Fire brigades and inspection teams need a folding four-rotor electric drone that takes a camera and up to 10 kg of tools or supplies where no vehicle can go. They run and repair the machines themselves, often at the roadside, so a broken blade or a dead motor must be exchangeable with hand tools. One person lifts the drone from a vehicle locker and flies it from a small clearing.

The operators keep their present battery packs: 146 mm wide, 204 long and 112 high, 6.5 kg, 51.8 V, 24 Ah, 240 A, with a handle at one end. Their payload boxes hang from four M4 screws on 166 × 130 mm.

The maker is a small machining and sheet-metal shop. It does no composite work, and its moulding press takes nothing wider than 150 mm.

| Need | Target or limit |
|---|---|
| Payload | 10 kg |
| Payload box, width × length × depth | 250 × 160 × 250 mm |
| Mass with battery, no payload | 16.5 kg |
| Power in laden hover | 3.4 kW |
| Laden hover, 20% charge left | at least 15 min |
| Full thrust | at least 1.8 × laden weight |
| Folded | within 700 × 700 × 700 mm |
| Area swept by the rotors | within 1.8 × 1.8 m |
| Laden touchdown on hard ground, no damage | 1 m/s |
| Hand leaning on the nose | 100 N |
| Camera view | straight down to 20° up |
| Battery change, payload on, no tools | under 1 min |
| Weather | light rain, up to 40 °C |
| Volume | 300 a year |
| Price with camera, without battery | €15,000 |

The designer's answer:

**What the weight asks of the rotors**

The shop does no composite work, so the tubes and plates will be aluminium. I estimate 18.9 kg with the battery, not the 16.5 kg asked, and I size everything for 28.9 kg laden. That is 284 N, or 71 N a rotor.

The clearing wants large, slow rotors. With the motors 600 mm from the centre and 762 mm propellers, neighbouring discs pass 87 mm apart and the sweep is 2 × (424 + 381) = 1,610 mm. At 71 N the ideal power of one disc is 571 W. With a propeller figure of merit of 0.69 and a drive efficiency of 0.91, four rotors take about 3.64 kW.

A direct-drive outrunner of 100 rpm/V suits this. Laden hover needs about 2.5 N m at 3,150 rpm, against 2.8 rated. Full thrust needs 5.1 N m at 4,500 rpm, against 5.7 peak. Thrust grows with speed squared, so 68 N at 3,100 rpm becomes 143 N at 4,500. I design the arm for 150 N.

**Which way the arms fold**

Folded sideways, two arms on one side would collide: each reaches 430 mm past its hinge, and the hinges are only 335 mm apart. Folded upward, they would stand far above the 700 mm locker. So they fold down beside the legs. The hinge pin lies 492 mm above the ground, which leaves 62 mm under the lamp at the arm's end. Arms more than 62 mm longer would need longer legs. The blades must be folded inward first, or they strike the ground or each other.

The pin lies 28 mm below the tube's axis. Thrust then turns the arm against its stop: 150 N × 363 mm = 54 N m, or about 1.1 kN at the top of the joint's faces. The lock only has to resist weight and landing, and take out the play. An over-centre latch would be quicker but pulls on one side and needs setting. I choose a fluted M42 × 1.5 sleeve whose shoulder draws the faces together all round. Ten turns free it. Two friction linings, pressed by five disc springs at 1,400 N, give 6.8 N m of drag against the arm's own 5.3, so an unlocked arm stays where it is put.

**An arm that is soft on purpose**

Hover runs from 42 Hz empty to 53 Hz laden, and an arm that rings there will shake the camera. To lie safely above, say at 65 Hz with 1.36 kg at the motor, the whole arm may give only 4.4 mm/kN. The hinge and a plain root alone give 5.0. A stiff tube therefore lands in the band: with EI of 4 × 10⁹ N mm² it adds 2.3 mm/kN and gives 50 Hz.

I go below instead. A 35 × 0.8 mm tube in 7075-T6 adds 10.3 mm/kN. The root stub is bored to a 1.2 mm wall for part of its length, which brings hinge and root to 7.3. Together they make 57 N/mm and 33 Hz. Both bear full thrust: at 150 N the tube sees 45.5 N m / 719 mm³ = 63 MPa at the hinge's socket, and the stub 66 MPa at the outer clamp. Its dowel hole there can treble that to about 200, against about 480 at yield; fatigue at the hole has still to be worked out. The rotors cross the resonance while running up and down, and briefly when a lightly loaded drone throttles a rotor back hard.

Each stub is held by two milled clamps between 1.5 mm plates. The clamps are 37 mm apart, so the outer one holds down 150 × 495 / 37 = 2.0 kN.

**Blades and motors that come off**

At 2,400 blades a year a mould for each hand pays, and a blade fits the press. PBT-GF30 keeps its stiffness in damp air. Each blade is moulded round a brass bush and swings on an 8 mm hardened pin, held at both ends because it pulls with 2.9 kN at 4,500 rpm. Disc springs keep a folded blade in place. Four M4 screws release the whole propeller.

The motor base and bell are turned, with both bearing seats bored in one chucking. Thrust passes through the circlip and the lower bearing to a shoulder in the base. The controller sits on the tube in the downwash, under a finned lid. A three-pole plug beside the motor lets it come off without soldering.

**Pack, payload and landing**

A pack on the top deck, at 543 mm, would bring the machine to about 665 mm and take the avionics' place. I hang it in a bay below, open at the tail, where a payload does not block it. Guides with foam pads centre it, and a door with a quarter-turn latch presses it against a padded stop. The anti-spark plug at the tail is the isolator.

A 7075 floor and two solid 12 mm rails carry pack and payload. Stays tie them to the legs, so landing loads need not pass through the thin roof. The rails lie 309 mm above the ground. The legs are 20 × 1.5 mm tube, splayed 20°; the skids are 18 × 3 mm. With the legs' 1.5 mm wall in the skids too, I put the gear's stiffness near 500 N/mm on ground that grips. Stopping 28.9 kg from 1 m/s would then take v√(km) = 3.8 kN, plus the weight: 1.02 kN at each skid end. At 129 mm past the tee that gives 443 MPa, against about 480 at yield, with less than a tenth in hand. The 3 mm wall stiffens the gear to 775 N/mm at most, which makes 1.25 kN and 352 MPa. Each tip bears 480 MPa × 459 mm³ / 129 mm = 1.7 kN instead of 1.1, for 0.17 kg more.

The camera is a bought three-axis gimbal on a 2.5 mm nose plate with two gussets. Its roll stage carries 69 g; even 10 mm out of balance needs 0.007 N m, against 0.01 rated.

The canopy and tub are too wide for the press. Having them moulded outside would put two large moulds on 300 machines a year, and forming tools cost far less, so both are vacuum-formed in ASA. Small cases, tees and lamp caps are moulded.

**Leads, assembly and service**

Four arms at 54 A draw 216 A for seconds. The pack gives 240, and the tail plug bears 300 briefly. Each arm's leads run inside the tube, gripped on both sides of the hinge. A fold draws about π/2 × 31 = 49 mm, and a coil in the stub has 80 to spare.

The sleeve goes on the tube from the motor end, before the mount. Then come controller and motor. The bottom plate takes the power board, tub, bay and gear; next the arms are clamped in, and the top plate, canopy and propellers follow. The pack, its door, the aerials and the tail plug come last.

**Check against the brief**

- Payload: met in thrust (2.0 × laden weight) and fixing (four M4 on 166 × 130 mm); the box fits, with 332 mm between the legs, 309 mm of depth and the aerials clear of its ends.
- Mass: missed, about 18.9 kg. This is the price of aluminium (step 3).
- Hover power: missed, about 3.6 kW, for the same reason (step 3).
- Hover time: 1,243 Wh × 0.8 / 3.64 kW = 16.4 min; to be tested. After step 1 it is 15.0, but about 14.5 in 40 °C air: missed there.
- Thrust: 572 / 284 = 2.0 at nominal voltage. With the parachute and in 40 °C air it is 535 / 300 = 1.78, a miss (step 1). Near an empty pack the motor may not reach 4,500 rpm; to be tested.
- Folded: met, about 600 × 600 × 600 mm.
- Swept area: met, 1.61 m square.
- Touchdown: to be tested. On level ground the skids have a quarter in hand; the legs and tees there, and what a bump under one tip does to skid and leg, are not worked out (step 2).
- Nose: to be tested. The plate alone sees 106 MPa at the roof's edge, against 276 at yield, but the thin roof under its screws is not worked out.
- Camera: met in travel, 25° up to 90° down; looking up, it may see the blades. That has to be drawn with the lens's field; if they show, the camera must hang lower.
- Battery change: to be tested.
- Rain and heat: to be tested. The controllers have gaskets, but tub and bay are vented.
- Volume: to be tested. The moulds, formed shells and cut sheet suit 300 a year, but the shop's milling hours are not worked out.
- Price: not costed. Aluminium stock, formed shells and bought plugs and gimbal serve it.

Other weak spots remain. The bay and gear have modes of their own, estimated at 32 to 52 Hz with the heavier skids, partly inside the hover band. Legs or stays must be made stiffer or softer until none lies there, and a ground run must look at them. The clamp caps leave only 3.5 mm over the stub and need a proof load. The blade's eye is estimated at 57 MPa against a strength of 130 and needs a spin test. With four rotors, losing one means losing the aircraft (step 1).

**To do next**

None of this is in the model that follows. All three steps hold up its release.

1. A parachute must open by itself and stop the motors when a rotor fails; below its opening height, to be tested, nobody may be underneath. It may add 1.7 kg: 3.64 × (30.6 / 28.9)^1.5 = 3.97 kW. Air at 40 °C adds 3% to that and takes 6% off the thrust, so at least 0.6 kg must come off parachute or frame to keep 15 min and 1.8 × the weight. Hover torque rises to 2.65 N m, close to the 2.8 rated, so the motor's heat needs a test too.
2. A bump brings more than a quarter of the landing load on one skid tip. How much, and whether the skid, its tee and the leg beside it bear that, has to be worked out, as do legs and tees on level ground. A drop on one tip must prove it.
3. Will the buyer take 18.9 kg and 3.6 kW, plus what step 1 adds? With the pack carried apart, up to 14.1 kg of the 20.6 then remain to lift.

design.py (build123d, millimetres) builds the pieces and their assembly, and ends with product, the parts list, where each made piece names the folder of its shop programs. Its other words: bodies: what moves as one, the first standing still; joins: how the copies of a body hold; joints: a tree, each at 0 in the pose drawn; stops: copies that meet at the end of a range; couples: gears, screws, belts and cables; cables: drawn only; order: each copy with the way it comes from, and how far; show: about six seconds of the product at work; carries: the load of its use; yearly: how many are made in a year; spec: the ratings, loads, sizes and flows of such a product; drives: what moves each axis; tools: tool points with their payload; balances: it walks, flies, swims or balances. Part 1 of 4:

FILE: design.py
"""Folding quadcopter for a 10 kg payload. Nose toward -y; in an arm's frame x runs outward along the tube."""
import functools
import math

from build123d import *


M3_CLEAR, M4_CLEAR, M25_CLEAR = 3.4, 4.5, 2.9
CLINCH_HOLE, CLINCH_D, CLINCH_H, CLINCH_SHANK = 5.4, 7.9, 2, 0.9  # self-clinching nut M4
RIVET_D, RIVET_HOLE, RIVET_HEAD, RIVET_BULB, RIVET_SUNK = 3.2, 3.3, 6.7, 4.6, 0.4  # blind rivet; a countersunk head of 120 degrees lies this far under a round face
UP, DOWN = (Align.CENTER, Align.CENTER, Align.MIN), (Align.CENTER, Align.CENTER, Align.MAX)


def pair(x, y):
    return [(x, y), (-x, y)]


def four(x, y):
    return [(x, y), (-x, y), (-x, -y), (x, -y)]


def opposite(x, y):
    return [(x, y), (-x, -y)]


def polar(radius, degrees):
    return radius * math.cos(math.radians(degrees)), radius * math.sin(math.radians(degrees))


def swung(point, degrees):
    (c, s), (x, y) = polar(1, degrees), point
    return x * c - y * s, x * s + y * c


# ---- Skeleton
ARM_ANGLES = (-45, 45, 135, 225)  # the first and third rotors turn clockwise
ARM_Z, HINGE_S, MOTOR_S = 520, 237, 600  # height of the tubes; hinge and motor from the centre
PIN_DROP, FOLD = 28, 90
TUBE_D, GLUE_BORE = 35, 35.3  # drawn tube strays by 0.25 with its ovality; it is bonded in this bore with two-part epoxy
SKID_X, SKID_Z, LEG_Y, SPLAY = 284, 15, 65, 20

# ---- Centre frame
PLATE_T = 1.5
CLAMP_H, CLAMP_W, CLAMP_T, CLAMP_GAP, CLAMP_BOLT = 21, 54, 12, 0.3, 23
CLAMP_S, CAP_EAR, CAP_HALF, CAP_SCREW, CAP_TAP = (105, 142), 11, 19, 15, 7.6
DOWEL = (4, 6)  # in each cap: it clocks the stub and passes its push to the top plate
BOTTOM_Z, TOP_Z = ARM_Z - CLAMP_H - PLATE_T, ARM_Z + CLAMP_H
CLAMP_BOLTS, CAP_SCREWS = ([swung((s, t), a) for a in ARM_ANGLES for s in CLAMP_S for t in (half, -half)] for half in (CLAMP_BOLT, CAP_SCREW))
STUB_S, STUB_WALL, STUB_BUSH = (98, 225), 3, (33, 8, 0.4)  # bush: flange, length, grip
RECESS_S, RECESS_WALL, RECESS_RAMP = (108, 175), 1.2, 4  # the stub is bored thin between its bush and its tapped holes, and is the arm's root spring
COLLAR_S, COLLAR_D, COLLAR_NECK, COLLAR_RIM = (148, 167), 44, 37.5, 9
GROMMET_LIP = 2
CAMERA_WAY, CAMERA_HOLE = (-24, -68), (0, 119, 10)  # ways for the camera's leads
TOP_WAY = (0, -25)

# ---- Canopy and tub: a plan is (nose corner, side corner, half-width at the waist)
CANOPY_PLAN, CANOPY_Z, CANOPY_WALL, CANOPY_DRAFT = ((57.5, 170), (143, 84.5), 122), 522, 2, 3  # the wall is 3 mm sheet, drawn thin
CANOPY_TOP, ARCH_R, SHOULDER, SKIRT_SIDE = 78, 410, 40.5, 21  # above the lowest edge
SKIRT_RISE, SKIRT_THINNING = (142, 166), 0.9  # the skirt climbs between these y, and is drawn thinner than the crown
FLANK_FOOT = [(-180, 106), (-121, 115), (-60, 117), (0, 112), (60, 101), (121, 85), (180, 66)]  # y, x
FLANK_ANGLE, FLANK_R, CREASE_R, RIM_R, CORNER_R = 56, 18, 7, 3.5, 6
SIDE_SCREWS, END_SCREW = four(128, 71), (48, 147)
SIDE_POST, POST_D, SEAL_WASHER, SEAL_SQUEEZE = 18, 9, (3.2, 6, 1), 0.15
END_SLOPE = math.degrees(math.asin(END_SCREW[1] / (ARCH_R - CANOPY_WALL)))
END_POST = CANOPY_Z + CANOPY_TOP - ARCH_R + (ARCH_R - CANOPY_WALL) * math.cos(math.radians(END_SLOPE)) - TOP_Z - PLATE_T
TUB_POST, TUB_WALL = 20, 2
TUB_Z = BOTTOM_Z - TUB_POST - TUB_WALL
TUB_ROWS = [(0, ((52, 152), (123, 81), 104)), (19, ((55, 160), (134.5, 80.5), 115)), (39, ((55.5, 164), (137, 82.5), 116.5)), (65, ((56, 165.5), (138.5, 83), 118))]
TUB_THINNING = (0.6, 1.05, 0.97, 0.8)  # of the wall, measured level, at each row
GRILLE_HALF, GRILLE_STEP, VENTS, VENT_PITCH, VENT_W, VENT_Y, VENT_H = 33, 3, 6, 10.5, 6, (147, 159), 29
FACET_Y, FACET_ROWS = 134, [(0, 0, -1), (1, 20, 1), (2, 34, 2.5), (2, 38, -1)]  # the sunk facets beside the grilles: where they begin; the tub's row, height, depth
TUB_SCREWS = [(88, 0), (-88, 0), (0, 112), (0, -112)]
TUB_ARM_HOLE, LEG_WINDOW, HANGER_HOLE = 38, (98, 133, 28), 10

# ---- Folding joint, from the hinge pin's station
SOCKET_X, SOCKET_D, STUB_END = -70, 40, STUB_S[1] - HINGE_S
FLANGE_X, FLANGE_W, FLANGE_TOP, FLANGE_LOW = (-5, 9), 46, 26, -8
SPIGOT_END, SPIGOT_BORE = 22, 32
# The sleeve is a union nut: it screws on the root's spigot, and its shoulder draws the knuckle against the spigot's face
LOCK_M, LOCK_PITCH, LOCK_TURNS, LOCK_GAP, LOCK_RELIEF = 42, 1.5, 10, 0.5, (12, 39.6)  # turns that free the hinge; gap to the flange; end and diameter of the relief
LUG_R, LUG_BACK, FORK_W = 9, -19, 22
LUG_RIBS, LUG_RIB = (130, 160, 188), (9.5, 16.5, 3, 1.5)  # angles; from, to, width, depth
LUG_GROOVES, LUG_GROOVE = (1, 5), (-19, -10.5, 2, 1)  # x; from, to, width, depth
SOCKET_SCREWS, SOCKET_SEAT, SOCKET_PAD, SEAT_D, PAD_D = (-57, -27), 19.5, 19, 8, 12
FLANGE_HOLES, FLANGE_SLOTS, FLANGE_SLOT, FLANGE_RECESS = 18, 6.5, (11, 6), 3
BUSH_D, BUSH_L, BUSH_FLANGE, BUSH_T = 12, 8, 16, 2
PIN_D, PIN_PLAY, PIN_M, PIN_DRILL, PIN_TAP, PIN_L, PIN_SCREW = 8, 0.03, 5, 4.2, 9.5, 45, (11.8, 1, 8)  # screw: flange, its height, length
TONGUE_W, TONGUE_TOP, KNUCKLE_R, HEEL, HEEL_END = 21, -9, 9.5, 10, 9
# The fold's brake: the tongue has a lining on each side, between two steel plates that are keyed on the fork's back, so nothing rubs on springs, bush or screws.
# Both screws are tightened on the pin's ends, and so push the sliding bush 1.75 into five disc springs in series: 1,400 N, 7 MPa on the linings, and 6.8 N m of drag
# against the arm's 5.3. The arm stays where it is let go until 0.4 has worn away; a thicker shim takes that up
BRAKE_SPRING, BRAKE_SPRINGS, BRAKE_SHIM, THRUST_L, THRUST_SEAT = (8.2, 18, 1, 1.15), 5, (8, 14, 0.5), 14.5, 12.1  # each spring is 1.5 high when free
BRAKE_WASHER, BRAKE_PLATE_T, BRAKE_PLAY, BRAKE_ROOM = (8.4, 18, 1), 1.5, 0.15, 28  # play of the plates on the pin; diameter of the tongue's two recesses
KNUCKLE_D, KNUCKLE_END, TUBE_SEAT, KNUCKLE_RIVET = 40, 60, 26, 45
# Split rubber grommets grip each lead on both sides of the joint, in the knuckle and at the stub's inner end. Between them the leads lie in a coil,
# which has 80 mm to spare for the 49 that a fold draws and takes it back when the arm is raised; across the joint they are bound in spiral wrap
CABLE_BORE, CABLE_Z, CABLE_BEAD = 20, 3, 1.8  # the hole passes an XT60; its height over the axis; the grommet's lips
GRIP_R, GRIP_ANGLES, LEAD_SQUEEZE = 3.4, (330, 210, 90), 0.5  # holes of the red, black and signal lead; each is so much smaller than its lead
COIL_STEP, COIL_R, COIL_TURN = 11.5, (6.5, 10.5, 11.5, 12, 12, 12, 12, 12, 11.5, 10.5, 6.5), (0, 25, 70, 165, 260, 360, 460, 555, 650, 695, 720)  # radius and angle at each step
SLEEVE_L, SLEEVE_D, SLEEVE_TAIL, SLEEVE_TAPER, SLEEVE_WAIST, SLEEVE_EXIT = 61, 49, 47, (44, 52), (45.5, 58.5), (38, 58)  # waist and exit: diameter, z
SLEEVE_BORE, SLEEVE_RELIEF, SLEEVE_LIP = 40.4, (15, 19, 42.4), 35.6
O_RING, O_GROOVE = 2, (53, 55.7, 38.3)  # it drags on the tube, so that the sleeve neither shakes loose nor slides about
FLUTES, FLUTE_D, FLUTE_DEPTH, FLUTE_L = 28, 10, 0.6, 44
ARM_S, ARM_WALL = (HINGE_S + TUBE_SEAT, 640), 0.8
ARM_LEAD_IN = (1.5, 0.5)  # length and depth of the 18 degree cone at each end, over which the sleeve's O-ring goes on (ISO 3601-2)
ARM_SLOT = (450, 38, 17)  # station, length and width of the way into the controller
SLOT_COLLAR = (0.25, 1.2, 13.5)  # play, wall and lowest z of the collar that guards the leads there

# ---- Motor mount, from the motor's axis
MOUNT_X, MOUNT_D, PAD_Z, PAD_T, NECK_HALF = (-52, 50), 40, 25, 4, 9
PAD_PLAN = [(-52, 20), (-36, 20), (-22, 30), (22, 30), (50, 15)]
EAR_HALF, EAR_X, SLIT, FOOT_Z, FOOT_HALF, FOOT_WAIST = 6, (-46, 18), 2, (-33, -30.5), 20, 3
PINCH_X, PINCH_Z = (-39, -14, 11), -25
BAND_X, BAND_W, BAND_H, RIVET_X = (-21, 4.5, 28), 3, 24, (-40, 16)
BAND_FLAT, BAND_PIT = 14, (40, 2.5, 1.2)  # height of the flat on each side; the pit beyond the last band: x, diameter, depth
MOTOR_SCREWS, TONGUE_SCREWS = four(*polar(29, 60)), [(-48, 16), (-48, -16)]
PILOT_D, PILOT_H, PILOT_RELIEF, CLIP_ROOM = 32, 1, 0.3, (22, 4.5)  # the pilot only centres: its recess is deeper by the relief, so the motor seats on the pad alone

# ---- Motor, from the mount's pad
BASE_D, BASE_H, BASE_FLOOR, BASE_WALL, BASE_GROOVE = 91, 13.5, 2, 1.5, (6, 7.5, 90.2)
BASE_TAP, BASE_VENT = 9, (12, 38.5, 8)  # vents: count, radius, size
LEAD_NOTCH, PLUG_WAY = 26, -44  # the motor's plug draws back into the notch, whose floor ends at this x
STATOR_D, STATOR_BORE, STATOR_Z, SLOTS, YOKE, TOOTH, SHOE, END_TURN = 81, 60, (19, 39), 36, 2.5, 3, 1.5, 4
TOWER_SHOULDER, TOWER_LIP, SPOKES, SPOKE_W, TOWER_WINDOW = 62, 21, 6, 2.5, (16.5, 28)
LOWER_BEARING, UPPER_BEARING, SHAFT_D = (28, 8, 17.1), (24, 6, 15.8), 12  # 6001 and 6901: outside, width, inner ring
LOWER_Z, UPPER_Z, SPACER_D, SPACER_BORE = -PILOT_H, 31, 24.9, 22
SEAT_PRESS = 0.02  # N7, for bearings with C3 play: the outer rings stay tight to 80 C, and retaining compound holds them to 175
UPPER_TOP, WAVE_WASHER, WAVE_GAP = UPPER_Z + UPPER_BEARING[1], (12.2, 18, 0.2), 0.6  # 1.4 high when free, the washer preloads both bearings with 33 N
RING_D, RING_BORE, RING_Z, POLES, MAGNET_T, MAGNET_W = 88.6, 86, (14.5, 46), 42, 2, 5.2
BELL_SPIGOT, BELL_WEB, BELL_EDGE, BELL_TOP, BELL_RIM = 43.5, 51.5, 53, 56, 83
BELL_BOSS, BELL_NECK = 40, (18, UPPER_TOP + WAVE_GAP)  # neck: diameter, lowest z
BELL_VENTS, BELL_VENT_Z, VENT_CUTTER, VENT_DEPTH, VENT_SWEEP = 8, (47.5, 50.5), 32, 4, 14  # the cutter goes so many degrees round in each vent
SHAFT_END, SHAFT_HEAD, SHAFT_PRESS, CLIP_GROOVE, SHAFT_BORE = -4, (16, 3), 0.04, (11.5, 1.1), 7

# ---- Propeller
PROP_R, PIVOT_R, BLADE_SWING = 381, 33, 92
HUB_D, HUB_T, HUB_BAR, HUB_SCREWS = 42, 6, 22, four(6, 15)
HUB_POST, HUB_PILLAR = (15, 20.7, 20), 10  # from, to, width; diameter
# Eye and wedge have no pocket, and are symmetric about the line of pull. The blade's 2.9 kN at 4,500 rpm peaks at 57 MPa in the eye, and at 27 in laden hover, against a strength of 130
ROOT_R, ROOT_T, WEDGE_T, ROOT_NECK, ROOT_TIP = 12, 13, 10, 10, (35, 1.2)
EYE_BUSH, TANG_T, TANG_R, TANG_NECK, TANG_TIP = 11, 4, 8, 9, (31, 0.9)  # the moulded-in bush has a flat tang, which fills the middle of eye and wedge and leaves even walls round it
WASHER, DISC_SPRING, SPRING_GAP = (8.4, 16, 0.5), (8.2, 16, 0.4, 0.9), 1.2  # two disc springs in series, 1.8 free and 0.8 flat, press with 140 N in this gap and set the friction of the blade
PIVOT_D, PIVOT_PRESS, PIVOT_HEAD = 8, 0.03, (11, 1.5)  # the blade's pin is pressed up into the hub, and washers, blade and plate are stacked on it
BOLT_M, BOLT_L, BOLT_HEAD = 5, 7.5, (16, 3)
HUB_GAP, BLADE_Z = ROOT_T + 2 * WASHER[2] + SPRING_GAP, WASHER[2] + ROOT_T / 2
HUB_PLATE_T, HUB_PLATE_W, HUB_WINDOW, HUB_NOTCH = 4, 26, (7, 21, 12), 8
# radius, leading edge, trailing edge, thickness, pitch angle: 10 inch pitch at three quarters; stiff enough in torsion not to flutter below 5,400 rpm at 40 C
BLADE_ROWS = [(40, 10, -10, 4.4, 0), (51, 12.5, -12.5, 4.4, 3), (62, 17, -17.5, 4.4, 6.5), (73, 20.5, -24, 4.4, 8.5), (84, 22.5, -30.5, 4.4, 10), (95, 23, -35, 4.4, 10.5), (106, 23, -36.5, 4.4, 11), (117, 23, -36, 4.4, 11),
              (183, 20.5, -30, 4.4, 10), (282, 16.5, -21, 4.1, 8), (359, 13.5, -14, 2.6, 6.5), (370, 13, -13, 2.4, 6.5), (PROP_R, 11, -11, 2.1, 6.5)]
BLADE_STEP, BLADE_EDGE = 11, 1.2
CAMBER, CAMBER_FROM = 0.08, 117  # share of the chord at a pitch angle of 12 degrees; inside this radius it fades into the flat root

# ---- Speed controller, from its middle on the tube's axis
ESC_S, ESC_L, ESC_W, ESC_WALL, ESC_R = 478, 102, 42, 2, 3
ESC_SKIRT, ESC_FLOOR, ESC_RIM, LID_Z = 6, (17.6, 19.6), 40, 41
ESC_FILLET, HOOD_FILLET, SHUT_OFF = 1, 0.8, 3  # where floor and tongue meet the walls; round the hood's root; degrees that edges lean where the mould's halves shut on each other
ESC_SCREWS, ESC_BOSS, ESC_BOARD_Z, BOARD_T = four(45, 15), 6, 31, 1.6
ESC_BOARD, ESC_LEADS, BRIDGE_X = (96, 36), (-41, -32.5, -14.5), (5, 18, 31)  # x of power, signal and lamp leads, and of the half bridges
STRAP_X, STRAP_W, STRAP_T, STRAP_EAR, STRAP_SCREW, ESC_EAR = -47, 8, 2, (-3, 5), 24, (ESC_SKIRT, 17)
TONGUE_L, TONGUE_T, HOOD, HOOD_RIBS = 28, 2, (12.8, 35, 60), (4, 6, 1.5, 1)  # half-width, top and end of the hood over the motor's socket; ribs: count, pitch, width, height
HOOD_ROOM = (51.2, 11.15)  # where the room under the hood begins, and its half-width at the foot
COVER_PLAY, COVER_EAR, COVER_RIB = 0.3, 9, 1.5  # with the cover off, the motor's plug lies open to the fingers; a rib behind the plug lets the cover on only when it is home
PHASE_Y, PHASE_Z, PHASE_D = (-6.5, 0, 6.5), 29, 3.6  # leads of 2.5 mm2
PHASE_ENDS, PHASE_BEND = (238, 145, 122), 12  # each lead runs round under the windings to this angle, so the plug can draw back
MR60, MR60_X, MR60_NOSE = (12, 21, 8), 51.7, 7.5  # length, width and height of the motor's socket; where it begins; the plug's travel
LID_T, LID_BEVEL, FINS, FIN_PITCH, FIN_GROOVE, FIN_FROM = 6, 4, 9, 3.5, (2, 3.5), -4
HUMP_X, HUMP_W, HUMP_H, HUMP_BEVEL, HUMP_ROOM = (-46.5, -5), 33, 6, 4, (-41, -8.5, 24, 10.3)
PEDESTAL, THERMAL_T, THERMAL_SQUEEZE, FET_H, LID_TAP = (-2, 38, 31), 1.5, 0.4, 2.3, 7
GASKET_T = 1.5  # foam, squeezed by a third

# ---- Navigation lamp
LAMP_L, LAMP_D, LAMP_RIBS, LAMP_RIB, LAMP_SPOKE, LAMP_SPIGOT, LAMP_EYE = 17, 35, 8, (7, 13), (2, 8, 16), 5, 18  # spoke: width, from, to
LAMP_BOARD_D, LAMP_BORE = 30.6, 29

# ---- Landing gear
LEG_D, SKID_D, LEG_WALL, SKID_WALL, SKID_L = 20, 18, 1.5, 3, 470
LEG_SPAN = (BOTTOM_Z - SKID_Z) / math.cos(math.radians(SPLAY))
LEG_TOP_X = SKID_X - LEG_SPAN * math.sin(math.radians(SPLAY))
LEG_SOCKET_D, LEG_SOCKET_L, LEG_SOCKET_DEPTH, LEG_BOLT, LEG_TAP = 26, 52, 34, 12, 8.5
LEG_SCREWS = [(x, y) for x in (-4.5, 7.5) for y in (6, -6)]
LEG_FOOT = SKID_D / 2
LEG_L = LEG_SPAN - LEG_SOCKET_L + LEG_SOCKET_DEPTH - LEG_FOOT
TEE_WALL, TEE_HALF, TEE_UP, TEE_GAP, TEE_EAR, TEE_EAR_T, TEE_BOSS, TEE_FLAT = 2.5, 20, 29, 0.2, (16.5, 19), 4, 12.6, 10
CAP_L, CAP_NECK, CAP_END, CAP_GRIP, CAP_R = 60, (23, 26), 6, 0.3, 5
RING_L, RING_OD, RING_LUG, RING_BOLT, RING_SLIT, RING_SCREW = 22, 25, (8, 30), 25, 1.2, 15.5
BRACE_AT, STAY_AT = 131, 347  # along the leg
BRACE_W, BRACE_T, FORK_SLOT, BRACE_WINDOWS = 16, 11, 8.2, (3, 19, 15, 10)

# ---- Battery bay
BAY_X, BAY_Y, BAY_CORNER, HANGER_L, HANGERS = 95, 127, 11, 35, four(50, 116)
SHEET_T, PANEL_T = 1.5, 1
ROOF_Z, FLOOR_Z = BOTTOM_Z - HANGER_L, 321  # top of the roof, underside of the floor
BAY_H = ROOF_Z - FLOOR_Z - 2 * SHEET_T
ROOF_BEND, ROOF_FLANGE, ROOF_RELIEF, ROOF_FLARE = 75, 13, 0.8, 2
POST_WING, POST_GROOVE, POST_SCREW, POST_TAP = 20, (1.5, 2.9, 16), 8.2, 10  # groove: outer side, inner side, floor
PANEL_IN, PANEL_PLAY = (POST_GROOVE[0] + POST_GROOVE[1]) / 2, 0.2
POST_SCREWS = four(BAY_X - POST_SCREW, BAY_Y - POST_SCREW)
END_SLOTS = (-1.1, 19, 11, [(3, 21, 60, 97, 107, 124), (3, 21, 44, 78, 107, 124)])  # lean, pitch, width, heights of the breaks
SIDE_SLOTS = (1.1, 17, 8.5, [(4, 32, 62, 92, 122), (4, 18, 47, 77, 107, 122)])
FLOOR_X, RAIL_X, RAIL, STAY_SCREWS, HEAD_SEAT = 104, 123, 12, (105, 117), (7.5, 4.2)  # the solid rails carry pack and payload to the legs' stays
PAYLOAD_HOLES = four(83, LEG_Y)
STAY_BOLT = (SKID_X + swung((-RING_BOLT, STAY_AT), SPLAY)[0], SKID_Z + swung((-RING_BOLT, STAY_AT), SPLAY)[1])

# ---- The pack slides in from the tail between four guides, and the door presses it on a padded stop
BATTERY, BATTERY_R, BATTERY_LEAD_Z = (146, 204, 112), 3, 424
GUIDE_PLAY = 6  # at each side of the pack, and 5.5 over it; foam pads fill this, and follow a pack that is 1 smaller or swells by 3
GUIDE_PAD, GUIDE_PAD_RAMP, GUIDE_PAD_Y = (64, 7.5, 10), (14, 3), (-40, 40)  # length, height, width; length and tip of its ramps; faced with slick tape
GRIP, GRIP_BAR, GRIP_LEG, GRIP_Z, GRIP_RECESS = (132, 21.5, 22), 5, 16, 362, (96, 8, 50)  # the pack's handle and the finger room behind it: x, y, z
GUIDE_X, GUIDE_T, GUIDE_H, GUIDE_L, GUIDE_LIP, GUIDE_RAMP, GUIDE_TIP = (60, 82), 3, 14, 236, 104, 12, 0.8  # the lip ends at this y
GUIDE_SCREW_X, GUIDE_SCREW_Y, GUIDE_POST, SUNK_HEAD, SUNK_BELOW = 67, (-80, 0, 80), 15, 6.72, 0.3  # heads of ISO 10642 M3 lie under the runner's face
BATTERY_Z = FLOOR_Z + SHEET_T + GUIDE_T
BATTERY_PAD, PAD_SQUEEZE, BUMPER = (30, 20, 6), 1.5, (12.7, 3.5)  # the door's bumpers bear on the handle
STOP, STOP_L, STOP_SCREWS, STOP_PADS = (15, 25, 2), 110, pair(40, 9), pair(38, 14.5)  # an angle: foot, height, wall
STOP_Y = PAD_SQUEEZE - BATTERY_PAD[2] - BATTERY[1] / 2
DOOR_HALF, DOOR_Z, DOOR_SLOTS, DOOR_NOTCH, DOOR_OPEN = 80.5, (323, 446.5), 40, (38, 414), 212  # half-width of the slotted field; the leads' notch: width, lowest z
LEAF_W, LEAF_T, LEAF_L, LEAF_HOLE, LEAF_PITCH, LEAF_PIN, LEAF_ROLL = 20, 1, 120, 12, 40, 2.5, (4.5, 20)  # piano hinge; roll: diameter, length
DOOR_AXIS = (BAY_X - BAY_CORNER - SHEET_T + LEAF_ROLL[0] / 2 * (math.sqrt(2) - 1), BAY_Y + SHEET_T + LEAF_ROLL[0] / 2, sum(DOOR_Z) / 2)  # one leaf lies on the door, one on the post's bevel
LATCH, LATCH_D, LATCH_PLATE, LATCH_SCREW, LATCH_TONGUE = (-55, 402), 20, (24, 38, 4), 15, (24, 12, 2)  # x and z of the quarter-turn latch; the tongue reaches behind the post
POST_WALL = 4.2  # of a wing, with its groove
INLET, INLET_AT, INLET_SCREW, INLET_PITCH, PLUG_L, PLUG_NOSE = (33, 28, 15), 141, 22, 16, 30, 12  # the battery's socket at the tail, with 10 mm contacts; its plug is pulled from outside
INLET_WAY = (39, 22, 40)  # the tub's notch for that plug

# ---- Nose plate and camera
NOSE_T, NOSE_HALF, NOSE_Y, NOSE_TIP, NOSE_SCREWS = 2.5, 42, (-88, -257), 48, pair(30, -118) + pair(30, -96)
NOSE_BEAM, BEAM_SCREWS = (180, 10, 8), pair(85, NOSE_SCREWS[-1][1])  # under the roof, it holds the plate's rear end down
GUSSET_X, GUSSET_DROP, GUSSET_END, GUSSET_TABS, TAB_L = 37, 45, -234, (-148, -212), 12
PAN_Y, TILT_Y, CAMERA_Z, GIMBAL_SCREWS = -220, -230, 401, four(26, 14)
HEAD_W, HEAD_H, HEAD_R, HEAD_FRONT, LENS_Z, LENS_D = 36, 35, 22, 25, 8, 12

# ---- Electronics
HUB_BOARD, HUB_BOARD_T, BOARD_POST, BOARD_SCREWS = 96, 2.5, 8, four(41, 41)
BOARD_Z = BOTTOM_Z + PLATE_T + BOARD_POST
BOARD_TOP = BOARD_Z + HUB_BOARD_T
DECK_Z = TOP_Z + PLATE_T
PILOT_BOX, PILOT_Y, DAMPER_T = (52, 76, 20), 35, 6
RADIO_BOX, RADIO_Y, RADIO_SCREWS, VIDEO_PORT = (72, 40, 15), 108, four(31, 15), -22
# Two quarter-wave aerials hang under opposite corners of the bay's floor, their ground plane: past any payload, one of them sees the pilot
AERIAL_AT, AERIAL, COAX_D = (87, 97), (9, 6.5, 8, 32), 2.5  # the aerial's cap and tip diameters, its cap's length and its own
SMA_D, SMA_PITCH, SMA_L, SMA_NUT, SMA_HOLE, SMA_FERRULE = 6.35, 0.706, 9, (8, 2), 6.5, (4, 10)  # SMA bulkhead jack, 1/4-36; nut: flats, height
COAX_DROP, COAX_WAY, COAX_HOLE = (67, -25), (85, 82), 8  # each lead drops through the plates' windows, and from the tub through the bay's roof
GNSS_D, GNSS_H, GNSS_Y, GNSS_SCREWS, GNSS_POST = 60, 16, -108, pair(18, 0), 15  # the compass stands close under the canopy, away from the leads
XT60, XT60_X, XT60_PITCH = (16, 15.6, 8.2), 38, 7.2  # length, width and height of each half; where the socket begins
BATTERY_LEADS, SIGNAL_R, CAMERA_PORT = [(16, 30), (38, 30)], 22, (CAMERA_WAY[0], -38)  # on the power board
TERMINAL, TERMINAL_PINS, LUG_T, LUG_L = (13, 10), (5, 2.54, 1.45), 2, 24  # press-fit terminal M6: side, height; pins a row, pitch, hole
MAIN_D, LEAD_D, SIGNAL_D = 8.5, 4.2, 3  # silicone leads of 6 and 12 AWG, and the throttle lead
SLACK_R, SLACK_X, TWIST = 17, 74, 45  # radius and middle of the slack loop at each arm's plug; degrees of twist from one point of it to the next


def turned(*points):
    """The half section, in r and z, of a piece that is revolved about Z."""
    with BuildSketch(Plane.XZ) as half:
        Polygon(*points, align=None)
    return half.sketch


def plan(corners, inset=0.0, radius=CORNER_R, grille=False):
    """The body's ten-sided outline, with the step of the grille at nose and tail."""
    nose, side, waist = corners
    step = [(GRILLE_HALF + 6, nose[1]), (GRILLE_HALF, nose[1] - GRILLE_STEP)] if grille else []
    quarter = [side, nose, *step]
    half = [*[(x, -y) for x, y in quarter[::-1]], (waist, 0), *quarter]
    with BuildSketch() as outline:
        Polygon(*half, *[(-x, -y) for x, y in half], align=None)
        if inset:
            offset(amount=-inset, kind=Kind.INTERSECTION)
        fillet(outline.vertices(), radius)
    return outline.sketch


def plain_tube(d, wall, length):
    with BuildPart() as tube:
        Cylinder(d / 2, length, align=UP)
        Cylinder(d / 2 - wall, length, align=UP, mode=Mode.SUBTRACT)
    return tube.part


# ================================================================ Canopy and tub
def flank(y, x, wall):
    """Section of the hollow beside the canopy's spine, whose foot lies at x."""
    slope, r, z = math.radians(FLANK_ANGLE), FLANK_R + wall, SHOULDER - wall
    start = x + FLANK_R * math.tan(slope / 2)
    knee = (start - r * math.sin(slope), z + r * (1 - math.cos(slope)))
    top = (knee[0] - 50 / math.tan(slope), knee[1] + 50)
    with BuildSketch(Plane.XZ.offset(-y)) as section:
        with BuildLine():
            Polyline((start, z), (200, z), (200, top[1]), top, knee)
            RadiusArc(knee, (start, z), -r)
        make_face()
    return section.sketch


@functools.cache
def canopy_body(wall, low=0):
    """The canopy's outside; with a wall, the room inside it, which is also the forming tool."""
    lean = math.tan(math.radians(CANOPY_DRAFT))
    with BuildPart() as hollow:
        loft([flank(y, x, wall) for y, x in FLANK_FOOT])
    with BuildPart() as body:
        for z in (low, CANOPY_TOP + 2):
            with BuildSketch(Plane.XY.offset(z)):
                add(plan(CANOPY_PLAN, wall * SKIRT_THINNING + z * lean, CORNER_R - wall))
        loft(ruled=True)
        with Locations((0, 0, CANOPY_TOP - ARCH_R)):
            Cylinder(ARCH_R - wall, 400, rotation=(0, 90, 0), mode=Mode.INTERSECT)
        add([hollow.part, mirror(hollow.part, Plane.YZ, mode=Mode.PRIVATE)], mode=Mode.SUBTRACT)
        arch = body.faces().sort_by(SortBy.AREA).filter_by(GeomType.CYLINDER)[-1]
        fillet(arch.edges().sort_by(SortBy.LENGTH)[-2:], CREASE_R - wall)
        skirt = [edge for face in body.faces() if abs(face.normal_at().Z) < 0.2 for edge in face.edges()]
        fillet([edge for edge in skirt if min(v.Z for v in edge.vertices()) > SHOULDER / 2], RIM_R - wall)
    return body.part


def end_screw_planes():
    """On the canopy's inner face at nose and tail, z pointing out."""
    z = TOP_Z + PLATE_T + END_POST - CANOPY_Z
    return [Plane((x, y, z), z_dir=(0, math.copysign(polar(1, END_SLOPE)[1], y), polar(1, END_SLOPE)[0])) for x, y in four(*END_SCREW)]


def make_canopy():
    inner, outer = SKIRT_RISE
    with BuildPart() as canopy:
        add(canopy_body(0))
        add(canopy_body(CANOPY_WALL, -1), mode=Mode.SUBTRACT)
        with BuildSketch(Plane.YZ):  # the skirt is trimmed to clear the arms
            Polygon((-outer, -1), (outer, -1), (outer, 0), (inner, SKIRT_SIDE), (-inner, SKIRT_SIDE), (-outer, 0), align=None)
        extrude(amount=200, both=True, mode=Mode.SUBTRACT)
        with Locations(*[(x, y, SHOULDER) for x, y in SIDE_SCREWS], *[p.location for p in end_screw_planes()]):
            Cylinder(M3_CLEAR / 2, 8, mode=Mode.SUBTRACT)
    return canopy.part


def tub_facets(wall):
    """What the sunk facets take off the corners at nose and tail; they fade out toward the floor, and their edges slope."""
    with BuildPart() as facets:
        with BuildSketch(), PolarLocations(0, 2), Locations((0, FACET_Y - wall)):
            Rectangle(200, 60, align=(Align.CENTER, Align.MIN))
        extrude(amount=FACET_ROWS[-1][1] + 0.4 * wall, taper=10)
        for row, z, depth in FACET_ROWS:
            with BuildSketch(Plane.XY.offset(z + 0.4 * wall * (row == 2))):
                add(plan(TUB_ROWS[row][1], wall + depth, CORNER_R - wall))
        loft(ruled=True, mode=Mode.SUBTRACT)
    return facets.part


@functools.cache
def tub_body(wall, over=0):
    """The tub's outside; with a wall, the room inside it, which is also the forming tool."""
    with BuildPart() as body:
        for k, (z, corners) in enumerate(TUB_ROWS):
            with BuildSketch(Plane.XY.offset(z + (wall if k == 0 else over if k == len(TUB_ROWS) - 1 else 0))):
                add(plan(corners, wall * TUB_THINNING[k], CORNER_R - wall, grille=True))
        loft(ruled=True)
        fillet(body.faces().sort_by(Axis.Z)[0].edges(), RIM_R - wall)
        add(tub_facets(wall), mode=Mode.SUBTRACT)
    return body.part


def tub_openings():
    with BuildSketch() as cuts:
        for side in (1, -1):
            with Locations((0, side * sum(VENT_Y) / 2)), GridLocations(VENT_PITCH, 0, VENTS, 1):
                SlotOverall(VENT_Y[1] - VENT_Y[0], VENT_W, rotation=90)
        with Locations(*four((LEG_WINDOW[0] + LEG_WINDOW[1]) / 2, LEG_Y)):
            SlotOverall(LEG_WINDOW[1] - LEG_WINDOW[0], LEG_WINDOW[2])
        with Locations(*HANGERS, CAMERA_WAY, *opposite(*COAX_WAY)):
            Circle(HANGER_HOLE / 2)
    return cuts.sketch


def inlet_way():
    with BuildSketch() as notch, Locations((0, INLET_AT + INLET[1] / 2)):
        RectangleRounded(*INLET_WAY[:2], 6.1)
    return notch.sketch


def make_tub():
    with BuildPart() as tub:
        add(tub_body(0))
        add(tub_body(TUB_WALL, 1), mode=Mode.SUBTRACT)
        extrude(tub_openings(), amount=VENT_H, mode=Mode.SUBTRACT)
        extrude(inlet_way(), amount=INLET_WAY[2], mode=Mode.SUBTRACT)
        with Locations(*TUB_SCREWS):
            Hole(M3_CLEAR / 2, 2 * TUB_WALL)
        with Locations((0, 0, ARM_Z - TUB_Z)), PolarLocations(COLLAR_S[0], 4, ARM_ANGLES[0]):
            Cylinder(TUB_ARM_HOLE / 2, 40, rotation=(0, 90, 0), mode=Mode.SUBTRACT)
    return tub.part


def make_canopy_post():
    with BuildPart() as post:
        Cylinder(POST_D / 2, END_POST + POST_D, align=UP)
        top = Plane((0, 0, END_POST), z_dir=(0, *polar(1, END_SLOPE)[::-1]))
        split(bisect_by=top, keep=Keep.BOTTOM)
        with Locations(top.location, Location((0, 0, 0), (180, 0, 0))):
            Cylinder(1.5, 6.5, align=DOWN, mode=Mode.SUBTRACT)
            Cylinder(1.25, 8, align=DOWN, mode=Mode.SUBTRACT)
    return post.part


# ================================================================ Centre frame
def leg_screws():
    return [(sx * (LEG_TOP_X + x), sy * LEG_Y + y) for sx, sy in four(1, 1) for x, y in LEG_SCREWS]


def make_bottom_plate():
    with BuildPart() as plate:
        with BuildSketch():
            add(plan(TUB_ROWS[1][1], TUB_WALL + 1.5))
            with Locations(*[(0, side * 168) for side in (1, -1)]):  # air passes here from the vents
                RectangleRounded(2 * GRILLE_HALF + 18, 44, 6, mode=Mode.SUBTRACT)
            RectangleRounded(64, 64, 10, mode=Mode.SUBTRACT)
            with Locations((0, 72), (0, -72)):
                RectangleRounded(84, 36, 10, mode=Mode.SUBTRACT)
            with Locations(*pair(67, 0)):
                RectangleRounded(26, 76, 10, mode=Mode.SUBTRACT)
            with PolarLocations(sum(CLAMP_S) / 2, 4, ARM_ANGLES[0]):
                RectangleRounded(18, 26, 6, mode=Mode.SUBTRACT)
            for places, d in ((CLAMP_BOLTS + leg_screws() + HANGERS, M4_CLEAR), (TUB_SCREWS + BOARD_SCREWS + pair(INLET_SCREW, INLET_AT - 4), M3_CLEAR)):
                with Locations(*places):
                    Circle(d / 2, mode=Mode.SUBTRACT)
        extrude(amount=PLATE_T)
    return plate.part


def deck_screws():
    return [(x, y + RADIO_Y) for x, y in RADIO_SCREWS], [(x, y + GNSS_Y) for x, y in GNSS_SCREWS]


def make_top_plate():
    with BuildPart() as plate:
        with BuildSketch():
            add(plan(TUB_ROWS[-1][1]))
            with Locations(*pair(72, 0)):
                RectangleRounded(66, 84, 12, mode=Mode.SUBTRACT)
            with Locations((0, TOP_WAY[1] - 22)):
                RectangleRounded(60, 56, 10, mode=Mode.SUBTRACT)
            with Locations((0, 143), (0, -146)):
                RectangleRounded(72, 24, 8, mode=Mode.SUBTRACT)
            with Locations((0, RADIO_Y), (0, PILOT_Y)):
                RectangleRounded(30, 36, 8, mode=Mode.SUBTRACT)
            for places, d in ((CAP_SCREWS, M4_CLEAR), (SIDE_SCREWS + four(*END_SCREW) + sum(deck_screws(), []), M3_CLEAR)):
                with Locations(*places):
                    Circle(d / 2, mode=Mode.SUBTRACT)
        extrude(amount=PLATE_T)
    return plate.part


def clamp_side():
    with BuildSketch() as side:
        with Locations((0, CLAMP_GAP)):
            Rectangle(CLAMP_W, CLAMP_H - CLAMP_GAP, align=(Align.CENTER, Align.MIN))
        Circle(TUBE_D / 2, mode=Mode.SUBTRACT)
    return side.sketch


def make_clamp_saddle():
    with BuildPart() as saddle:
        extrude(clamp_side(), amount=CLAMP_T / 2, both=True)
        with Locations(*pair(CLAMP_BOLT, 0)):
            Cylinder(2, 2 * CLAMP_H, rotation=(90, 0, 0), mode=Mode.SUBTRACT)
    return saddle.part


def make_clamp_cap():
    with BuildPart() as cap:
        extrude(clamp_side(), amount=CLAMP_T / 2, both=True)
        with Locations(*pair((CAP_HALF + CLAMP_W / 2) / 2, (CAP_EAR + CLAMP_H) / 2)):
            Box(CLAMP_W / 2 - CAP_HALF, CLAMP_H - CAP_EAR, CLAMP_T, mode=Mode.SUBTRACT)
        with Locations(*pair(CLAMP_BOLT, 0)):
            Cylinder(M4_CLEAR / 2, 2 * CLAMP_H, rotation=(90, 0, 0), mode=Mode.SUBTRACT)
        with Locations(*pair(CAP_SCREW, CLAMP_H)):
            Cylinder(2, CAP_TAP, rotation=(90, 0, 0), align=UP, mode=Mode.SUBTRACT)
            Cylinder(1.65, CAP_TAP + 1.1, rotation=(90, 0, 0), align=UP, mode=Mode.SUBTRACT)
        Cylinder(DOWEL[0] / 2, 2 * CLAMP_H, rotation=(90, 0, 0), mode=Mode.SUBTRACT)
    return cap.part


def socket_screw_places(radius):
    """On top and at both sides of the hinge's socket, z pointing out."""
    return [Pos(x, 0, 0) * Rot(a, 0, 0) * Pos(0, 0, radius) for x in SOCKET_SCREWS for a in (0, 90, -90)]


STUB_RECESS = [(TUBE_D / 2 - wall, s - HINGE_S) for wall, s in ((STUB_WALL, RECESS_S[0]), (RECESS_WALL, RECESS_S[0] + RECESS_RAMP), (RECESS_WALL, RECESS_S[1] - RECESS_RAMP), (STUB_WALL, RECESS_S[1]))]


def make_arm_stub():
    with BuildPart() as stub:
        with BuildSketch(Plane.YZ.offset(STUB_S[0] - HINGE_S)):
            Circle(TUBE_D / 2)
            Circle(TUBE_D / 2 - STUB_WALL, mode=Mode.SUBTRACT)
        extrude(amount=STUB_S[1] - STUB_S[0])
        with BuildSketch():
            Polygon(*[(x, r) for r, x in STUB_RECESS[::-1]], align=None)
        revolve(axis=Axis.X, mode=Mode.SUBTRACT)
        with Locations(*socket_screw_places(TUBE_D / 2)):
            Cylinder(1.5, 8, mode=Mode.SUBTRACT)
        with Locations(*[(s - HINGE_S, 0) for s in CLAMP_S]):
            Cylinder(DOWEL[0] / 2 + 0.1, TUBE_D, align=UP, mode=Mode.SUBTRACT)
    return stub.part


COLLAR_L = COLLAR_S[1] - COLLAR_S[0]
COLLAR_OUTSIDE = [(COLLAR_NECK / 2 - 0.5, 0), (COLLAR_NECK / 2, 0.5), (COLLAR_NECK / 2, COLLAR_L - COLLAR_RIM), (COLLAR_D / 2, COLLAR_L - COLLAR_RIM), (COLLAR_D / 2, COLLAR_L - 1), (COLLAR_D / 2 - 1, COLLAR_L)]


def make_arm_collar():
    with BuildPart() as collar:
        revolve(turned(*COLLAR_OUTSIDE, (GLUE_BORE / 2, COLLAR_L), (GLUE_BORE / 2, 0)), Axis.Z)
    return collar.part


# ================================================================ Folding joint
def lug_ribs():
    """The recesses between the ribs of a lug, in x and z."""
    start, end, width, _ = LUG_RIB
    with BuildSketch() as ribs:
        for angle in LUG_RIBS:
            x, z = polar((start + end) / 2, angle)
            with Locations((x, z - PIN_DROP)):
                SlotOverall(end - start, width, rotation=angle)
    return ribs.sketch


def lug_side():
    low = -PIN_DROP - LUG_R
    with BuildSketch() as lug:
        with BuildLine():
            Polyline((0, low), (LUG_BACK, low), (LUG_BACK, 0), (LUG_R, 0), (LUG_R, -PIN_DROP))
            RadiusArc((LUG_R, -PIN_DROP), (0, low), LUG_R)
        make_face()
        fillet(lug.vertices().group_by(Axis.X)[0].sort_by(Axis.Y)[0], 5)
    return lug.sketch


def lug_grooves():
    low, high, width, _ = LUG_GROOVE
    with BuildSketch() as grooves, Locations(*[(x, (low + high) / 2) for x in LUG_GROOVES]):
        SlotOverall(high - low, width, rotation=90)
    return grooves.sketch


def rivet_places(stations):
    """On both sides of a ring round the tube, at the heads' faces; z points out."""
    return [Pos(x, 0, 0) * Rot(a, 0, 0) * Pos(0, 0, KNUCKLE_D / 2 - RIVET_SUNK) for x in stations for a in (90, -90)]


RIVET_SINK = (RIVET_HEAD - RIVET_D) / 2 * math.tan(math.radians(30))


def rivet_hole():
    with BuildPart() as hole:
        Cylinder(RIVET_HOLE / 2, 6, align=DOWN)
        Cone(RIVET_D / 2, RIVET_HEAD - RIVET_D / 2, 2 * RIVET_SINK)
    return hole.part


SPIGOT_OUTSIDE = [(LOCK_M / 2 - 1, SPIGOT_END), (LOCK_M / 2, SPIGOT_END - 1), (LOCK_M / 2, LOCK_RELIEF[0]), (LOCK_RELIEF[1] / 2, LOCK_RELIEF[0]), (LOCK_RELIEF[1] / 2, FLANGE_X[1])]


def make_hinge_root():
    low, mid = -PIN_DROP - LUG_R, sum(FLANGE_X) / 2
    with BuildPart() as root:
        extrude(Plane.XZ * lug_side(), amount=SOCKET_D / 2, both=True)
        with BuildSketch(Plane.YZ.offset(FLANGE_X[0])) as flange:
            with Locations((0, FLANGE_LOW)):
                Rectangle(FLANGE_W, FLANGE_TOP - FLANGE_LOW, align=(Align.CENTER, Align.MIN))
            fillet(flange.vertices().group_by(Axis.Y)[-1], 3)
        extrude(amount=FLANGE_X[1] - FLANGE_X[0])
        with BuildSketch():
            Polygon((FLANGE_X[1], 0), (SPIGOT_END, 0), *[(x, r) for r, x in SPIGOT_OUTSIDE], align=None)
        revolve(axis=Axis.X)
        for start, end, d, mode in ((SOCKET_X, FLANGE_X[0], SOCKET_D, Mode.ADD), (SOCKET_X, STUB_END, GLUE_BORE, Mode.SUBTRACT), (STUB_END, SPIGOT_END, SPIGOT_BORE, Mode.SUBTRACT)):
            with BuildSketch(Plane.YZ.offset(start)):
                Circle(d / 2)
            extrude(amount=end - start, mode=mode)
        chamfer(root.faces().sort_by(Axis.X)[0].inner_wires()[0].edges(), 0.5)
        with Locations((-HEEL, 0, 0)):  # the fork; its back stops the folded arm
            Box(SPIGOT_END + HEEL, FORK_W, -low, align=(Align.MIN, Align.CENTER, Align.MAX), mode=Mode.SUBTRACT)
        with Locations((0, 0, -PIN_DROP)):
            Cylinder(BUSH_D / 2, SOCKET_D, rotation=(90, 0, 0), mode=Mode.SUBTRACT)
            Cylinder(THRUST_SEAT / 2, SOCKET_D, rotation=(90, 0, 0), align=UP, mode=Mode.SUBTRACT)
        for side in (1, -1):
            extrude(Plane.XZ.offset(side * SOCKET_D / 2) * lug_ribs(), amount=LUG_RIB[3], both=True, mode=Mode.SUBTRACT)
            extrude(Plane.XZ.offset(side * SOCKET_D / 2) * lug_grooves(), amount=LUG_GROOVE[3], both=True, mode=Mode.SUBTRACT)
            with BuildSketch(Plane.XZ.offset(side * SOCKET_PAD)), Locations((sum(SOCKET_SCREWS) / 2, 0)):
                Circle(PAD_D / 2)
            extrude(amount=2 * side, mode=Mode.SUBTRACT)
        with Locations(*socket_screw_places(SOCKET_SEAT)):
            Cylinder(SEAT_D / 2, 2, align=UP, mode=Mode.SUBTRACT)
            Cylinder(M3_CLEAR / 2, 8, mode=Mode.SUBTRACT)
        with BuildSketch(Plane.XY.offset(FLANGE_TOP)), Locations((mid, 0)):
            with Locations((0, FLANGE_SLOTS), (0, -FLANGE_SLOTS)):
                SlotOverall(*FLANGE_SLOT, rotation=90)
            with Locations((0, FLANGE_HOLES), (0, -FLANGE_HOLES)):
                Circle(FLANGE_SLOT[1] / 2)
        extrude(amount=-FLANGE_RECESS, mode=Mode.SUBTRACT)
    return root.part

def tongue_side():
    """The knuckle's tongue in x and z; the flat under the pin is the heel that meets the fork's back."""
    low, top = -PIN_DROP - HEEL, TONGUE_TOP
    over, under = ((x, z - PIN_DROP) for x, z in (polar(KNUCKLE_R, 150), polar(KNUCKLE_R, 250)))
    with BuildSketch() as side:
        with BuildLine():
            Polyline(under, (0.5, low), (SPIGOT_END, low), (SPIGOT_END, top), (2, top), over)
            RadiusArc(over, under, -KNUCKLE_R)
        make_face()
    return side.sketch


KNUCKLE_OUTSIDE = [(KNUCKLE_D / 2, SPIGOT_END), (KNUCKLE_D / 2, KNUCKLE_END - 0.5), (KNUCKLE_D / 2 - 0.5, KNUCKLE_END)]
KNUCKLE_INSIDE = [(GLUE_BORE / 2 + 0.4, KNUCKLE_END), (GLUE_BORE / 2, KNUCKLE_END - 0.4), (GLUE_BORE / 2, TUBE_SEAT)]
PIN_END = SOCKET_D / 2 + BUSH_T - PIN_L  # y of the pin's end on the springs' side, with which the sliding bush lies flush
SPRING_FOOT = PIN_END + THRUST_L + BRAKE_SHIM[2] + BRAKE_SPRINGS * BRAKE_SPRING[3]
WASHER_SEAT = FORK_W / 2 - BRAKE_PLATE_T - BRAKE_WASHER[2]  # y of the floors of the tongue's two recesses
SPRING_SEAT = SPRING_FOOT + BRAKE_PLATE_T + BRAKE_WASHER[2]


def make_hinge_knuckle():
    with BuildPart() as knuckle:
        with BuildSketch():
            Polygon(*[(x, r) for r, x in [(0, SPIGOT_END), *KNUCKLE_OUTSIDE, *KNUCKLE_INSIDE, (0, TUBE_SEAT)]][::-1], align=None)
        revolve(axis=Axis.X)
        extrude(Plane.XZ * tongue_side(), amount=TONGUE_W / 2, both=True)
        with BuildSketch() as room:  # the sleeve passes here
            with Locations((HEEL_END, KNUCKLE_D / 2)):
                Rectangle(SPIGOT_END, KNUCKLE_D, align=Align.MIN)
            fillet(room.vertices().group_by(Axis.X)[0].sort_by(Axis.Y)[0], 0.8)
        revolve(axis=Axis.X, mode=Mode.SUBTRACT)
        with Locations((SPIGOT_END, 0, CABLE_Z)):
            Cylinder(CABLE_BORE / 2, TUBE_SEAT - SPIGOT_END, rotation=(0, 90, 0), align=UP, mode=Mode.SUBTRACT)
        with Locations((0, 0, -PIN_DROP)):
            Cylinder(PIN_D / 2, TONGUE_W, rotation=(90, 0, 0), mode=Mode.SUBTRACT)
        for y, turn in ((WASHER_SEAT, -90), (SPRING_SEAT, 90)):
            with Locations((0, y, -PIN_DROP)):
                Cylinder(BRAKE_ROOM / 2, TONGUE_W, rotation=(turn, 0, 0), align=UP, mode=Mode.SUBTRACT)
        with Locations(*rivet_places([KNUCKLE_RIVET])):
            add(rivet_hole(), mode=Mode.SUBTRACT)
    return knuckle.part


def make_brake_plate():
    """Its straight edge lies against the fork's back."""
    r = BRAKE_WASHER[1] / 2
    with BuildPart() as plate:
        with BuildSketch() as outline:
            Rectangle(HEEL, 2 * r, align=(Align.MAX, Align.CENTER))
            fillet(outline.vertices().group_by(Axis.X)[0], 1)
            Circle(r)
            Circle(PIN_D / 2 + BRAKE_PLAY, mode=Mode.SUBTRACT)
        extrude(amount=BRAKE_PLATE_T)
    return plate.part


def make_thrust_bush():
    with BuildPart() as bush:
        add(make_flanged_bush(THRUST_L))
    return bush.part


SLEEVE_X = FLANGE_X[1] + LOCK_GAP
SLEEVE_SHOULDER = KNUCKLE_END - SLEEVE_X
SLEEVE_OUTSIDE = [(SLEEVE_D / 2, 0), (SLEEVE_D / 2, SLEEVE_TAPER[0]), (SLEEVE_TAIL / 2, SLEEVE_TAPER[1]), (SLEEVE_TAIL / 2, SLEEVE_L - 0.6), (SLEEVE_TAIL / 2 - 0.6, SLEEVE_L)]
SLEEVE_END = [(SLEEVE_EXIT[0] / 2, SLEEVE_L), (SLEEVE_EXIT[0] / 2, SLEEVE_EXIT[1]), (SLEEVE_LIP / 2, SLEEVE_EXIT[1])]


def make_lock_sleeve():
    bore, thread, (start, end, relief) = SLEEVE_BORE / 2, LOCK_M / 2, SLEEVE_RELIEF
    with BuildPart() as sleeve:
        revolve(turned(*SLEEVE_OUTSIDE, *SLEEVE_END, (SLEEVE_LIP / 2, SLEEVE_SHOULDER), (bore, SLEEVE_SHOULDER), (bore, end), (relief / 2, end), (relief / 2, start), (thread, start), (thread, 0.4), (thread + 0.4, 0)), Axis.Z)
        for low, high, inner, outer in ((SLEEVE_TAPER[1], SLEEVE_WAIST[1], SLEEVE_WAIST[0], SLEEVE_D), (*O_GROOVE[:2], TUBE_D, O_GROOVE[2])):
            revolve(turned((inner / 2, low), (outer / 2, low), (outer / 2, high), (inner / 2, high)), Axis.Z, mode=Mode.SUBTRACT)
        with PolarLocations(SLEEVE_D / 2 - FLUTE_DEPTH + FLUTE_D / 2, FLUTES):
            Cylinder(FLUTE_D / 2, FLUTE_L, align=UP, mode=Mode.SUBTRACT)
    return sleeve.part


def make_hinge_pin():
    with BuildPart() as pin:
        Cylinder((PIN_D - PIN_PLAY) / 2, PIN_L)
        chamfer(pin.edges().filter_by(GeomType.CIRCLE), 0.3)
        with Locations(Pos(0, 0, PIN_L / 2), Rot(180, 0, 0) * Pos(0, 0, PIN_L / 2)):
            Cylinder(PIN_M / 2, PIN_TAP, align=DOWN, mode=Mode.SUBTRACT)
            Cylinder(PIN_DRILL / 2, PIN_TAP + 2, align=DOWN, mode=Mode.SUBTRACT)
    return pin.part


TUBE_RIVETS = [HINGE_S + KNUCKLE_RIVET, *(MOTOR_S + x for x in RIVET_X)]  # square to the slot: they set the rotor's axis upright and back up glue and clamp
ARM_TIPS = [[(TUBE_D / 2 - ARM_LEAD_IN[1], s), (TUBE_D / 2, s + inward * ARM_LEAD_IN[0])] for s, inward in zip(ARM_S, (1, -1))]


def make_arm_tube():
    bore = TUBE_D / 2 - ARM_WALL
    with BuildPart() as tube:
        with BuildSketch():
            Polygon(*[(x, r) for r, x in [(bore, ARM_S[0]), (bore, ARM_S[1]), *ARM_TIPS[1], *ARM_TIPS[0][::-1]]], align=None)
        revolve(axis=Axis.X)
        with BuildSketch(), Locations((ARM_SLOT[0], 0)):
            SlotOverall(*ARM_SLOT[1:])
        extrude(amount=TUBE_D, mode=Mode.SUBTRACT)
        with Locations(*[(s, 0) for s in TUBE_RIVETS]):
            Cylinder(RIVET_HOLE / 2, TUBE_D + 2, rotation=(90, 0, 0), mode=Mode.SUBTRACT)
    return tube.part


# ================================================================ Motor mount and lamp
def mount_section():
    """The extrusion, in y and z: ring, motor pad, pinch ears and feet."""
    with BuildSketch() as section:
        Circle(MOUNT_D / 2)
        Rectangle(MOUNT_D, BAND_FLAT)
        Rectangle(2 * NECK_HALF, PAD_Z, align=(Align.CENTER, Align.MIN))
        Rectangle(2 * EAR_HALF, -FOOT_Z[0], align=(Align.CENTER, Align.MAX))
        with Locations((0, PAD_Z - PAD_T / 2)):
            Rectangle(2 * max(y for _, y in PAD_PLAN), PAD_T)
        with Locations((0, sum(FOOT_Z) / 2)):
            Rectangle(2 * FOOT_HALF, FOOT_Z[1] - FOOT_Z[0])
        Circle(TUBE_D / 2, mode=Mode.SUBTRACT)
    return section.sketch


def pad_plan():
    with BuildSketch() as pad:
        Polygon(*[(x, -y) for x, y in PAD_PLAN], *PAD_PLAN[::-1], align=None)
        fillet([v for v in pad.vertices() if MOUNT_X[0] < v.X < MOUNT_X[1]], 8)
    return pad.sketch


def foot_scallops():
    with BuildSketch() as scallops:
        with Locations(*[(x, side * (FOOT_HALF - FOOT_WAIST + 16)) for x in (EAR_X[0] + 17, EAR_X[1] - 17) for side in (1, -1)]):
            Circle(16)
    return scallops.sketch


def make_motor_mount():
    length = MOUNT_X[1] - MOUNT_X[0]
    with BuildPart() as mount:
        extrude(Plane.YZ.offset(MOUNT_X[0]) * mount_section(), amount=length)
        Box(2 * length, SLIT, -FOOT_Z[0], align=DOWN, mode=Mode.SUBTRACT)
        with BuildSketch(Plane.XY.offset(PAD_Z)):
            Rectangle(2 * length, length)
            add(pad_plan(), mode=Mode.SUBTRACT)
        extrude(amount=-PAD_T, mode=Mode.SUBTRACT)
        with Locations((EAR_X[0] - length / 2, 0, -MOUNT_D / 2), (EAR_X[1] + length / 2, 0, -MOUNT_D / 2)):
            Box(length, length, length, align=DOWN, mode=Mode.SUBTRACT)
        extrude(Plane.XY.offset(FOOT_Z[0]) * foot_scallops(), amount=FOOT_Z[1] - FOOT_Z[0], mode=Mode.SUBTRACT)
        with BuildSketch(Plane.XZ):
            with Locations(*[(x, 0) for x in BAND_X]):
                SlotOverall(BAND_H, BAND_W, rotation=90)
            with Locations(*[(x, PINCH_Z) for x in PINCH_X]):
                Circle(2)  # M4 in the far ear
        extrude(amount=MOUNT_D, both=True, mode=Mode.SUBTRACT)
        with BuildSketch(Plane.XZ), Locations(*[(x, PINCH_Z) for x in PINCH_X]):
            Circle(M4_CLEAR / 2)
        extrude(amount=MOUNT_D, mode=Mode.SUBTRACT)
        with Locations(*rivet_places(RIVET_X)):
            add(rivet_hole(), mode=Mode.SUBTRACT)
        x, d, depth = BAND_PIT
        with Locations((x, MOUNT_D / 2, 0), (x, -MOUNT_D / 2, 0)):
            Cylinder(d / 2, 2 * depth, rotation=(90, 0, 0), mode=Mode.SUBTRACT)
        for places, d, depth in (([(0, 0)], PILOT_D, PILOT_H + PILOT_RELIEF), ([(0, 0)], *CLIP_ROOM), (MOTOR_SCREWS, M4_CLEAR, PAD_T), (TONGUE_SCREWS, 2.5, PAD_T)):
            with Locations(*[(x, y, PAD_Z) for x, y in places]):
                Cylinder(d / 2, depth, align=DOWN, mode=Mode.SUBTRACT)
    return mount.part


def make_lamp_lens():
    r, rim, seat = LAMP_D / 2, MOUNT_D / 2, LAMP_BOARD_D / 2 + 0.1
    with BuildPart() as lens:
        with BuildSketch(), PolarLocations(rim - 2.1, LAMP_RIBS, 22.5):
            Rectangle(3.6, LAMP_RIB[0])
        extrude(amount=LAMP_RIB[1], taper=1.5)
        with BuildSketch(Plane.XZ) as half:
            Polygon((0, LAMP_L - 3.5), (LAMP_BORE / 2 - 0.3, LAMP_L - 4), (LAMP_BORE / 2, 0), (seat, 0), (seat + 0.1, -LAMP_SPIGOT), (r - 0.15, -LAMP_SPIGOT), (r - 0.05, 0), (rim, 0), (rim - 0.1, 2.5), (r, 2.5),
                    (r - 0.3, LAMP_L - 3.5), (r - 2.5, LAMP_L - 1.5), (LAMP_EYE / 2, LAMP_L - 1.5), (LAMP_EYE / 2 - 1, LAMP_L), (0, LAMP_L), align=None)
            fillet([v for v in half.vertices() if abs(v.Y - LAMP_L + 4) < 0.01 or abs(v.X - r) < 0.01], 1)
        revolve(axis=Axis.Z)
        with BuildSketch(Plane.XY.offset(LAMP_L - 3)), PolarLocations((LAMP_SPOKE[1] + LAMP_SPOKE[2]) / 2, LAMP_RIBS, 22.5):  # the ribs run on over the face
            Rectangle(LAMP_SPOKE[2] - LAMP_SPOKE[1], LAMP_SPOKE[0])
        extrude(amount=2.7, taper=3)
    return lens.part


def make_lamp_board():
    with BuildPart() as board:
        Cylinder(LAMP_BOARD_D / 2, BOARD_T, align=UP)
    return board.part


# ================================================================ Motor
BASE_SKIRT = [(PILOT_D / 2 - 0.05, -PILOT_H), (PILOT_D / 2 - 0.05, 0), (BASE_D / 2 - 1.5, 0), (BASE_D / 2, 1.5), (BASE_D / 2, BASE_GROOVE[0]), (BASE_GROOVE[2] / 2, BASE_GROOVE[0]),
              (BASE_GROOVE[2] / 2, BASE_GROOVE[1]), (BASE_D / 2, BASE_GROOVE[1]), (BASE_D / 2, BASE_H)]
BASE_TOWER = [(TOWER_SHOULDER / 2, BASE_H), (TOWER_SHOULDER / 2, STATOR_Z[0]), (STATOR_BORE / 2 - 0.02, STATOR_Z[0]), (STATOR_BORE / 2 - 0.02, STATOR_Z[1] - 0.5), (STATOR_BORE / 2 - 0.52, STATOR_Z[1])]
LOWER_SEAT, UPPER_SEAT = ((bearing[0] - SEAT_PRESS) / 2 for bearing in (LOWER_BEARING, UPPER_BEARING))
BASE_BORE = [(LOWER_SEAT + 0.3, LOWER_Z), (LOWER_SEAT, LOWER_Z + 0.3), (LOWER_SEAT, LOWER_Z + LOWER_BEARING[1]), (SPACER_D / 2 + 0.05, LOWER_Z + LOWER_BEARING[1]),
             (SPACER_D / 2 + 0.05, UPPER_Z - 1), (UPPER_SEAT, UPPER_Z), (UPPER_SEAT, UPPER_TOP), (TOWER_LIP / 2, UPPER_TOP), (TOWER_LIP / 2, STATOR_Z[1])]


def base_trough():
    """The air room under the windings: round the tower and its four screw bosses, with the notch for the leads."""
    with BuildSketch() as trough:
        Circle(BASE_D / 2 - BASE_WALL)
        Circle(TOWER_SHOULDER / 2, mode=Mode.SUBTRACT)
        with Locations(*MOTOR_SCREWS):
            Circle(4, mode=Mode.SUBTRACT)
        fillet([v for v in trough.vertices() if abs(math.hypot(v.X, v.Y) - TOWER_SHOULDER / 2) < 0.01 and abs(v.Y) > 1], 4.1)
        with Locations((-BASE_D / 2, 0)):
            Rectangle(12, LEAD_NOTCH)
    return trough.sketch


def tower_windows():
    with BuildSketch() as windows:
        Circle(TOWER_WINDOW[1])
        Circle(TOWER_WINDOW[0], mode=Mode.SUBTRACT)
        with PolarLocations(TOWER_WINDOW[1], SPOKES):
            Rectangle(TOWER_WINDOW[1], SPOKE_W, mode=Mode.SUBTRACT)
        fillet(windows.vertices(), 4.1)
    return windows.sketch
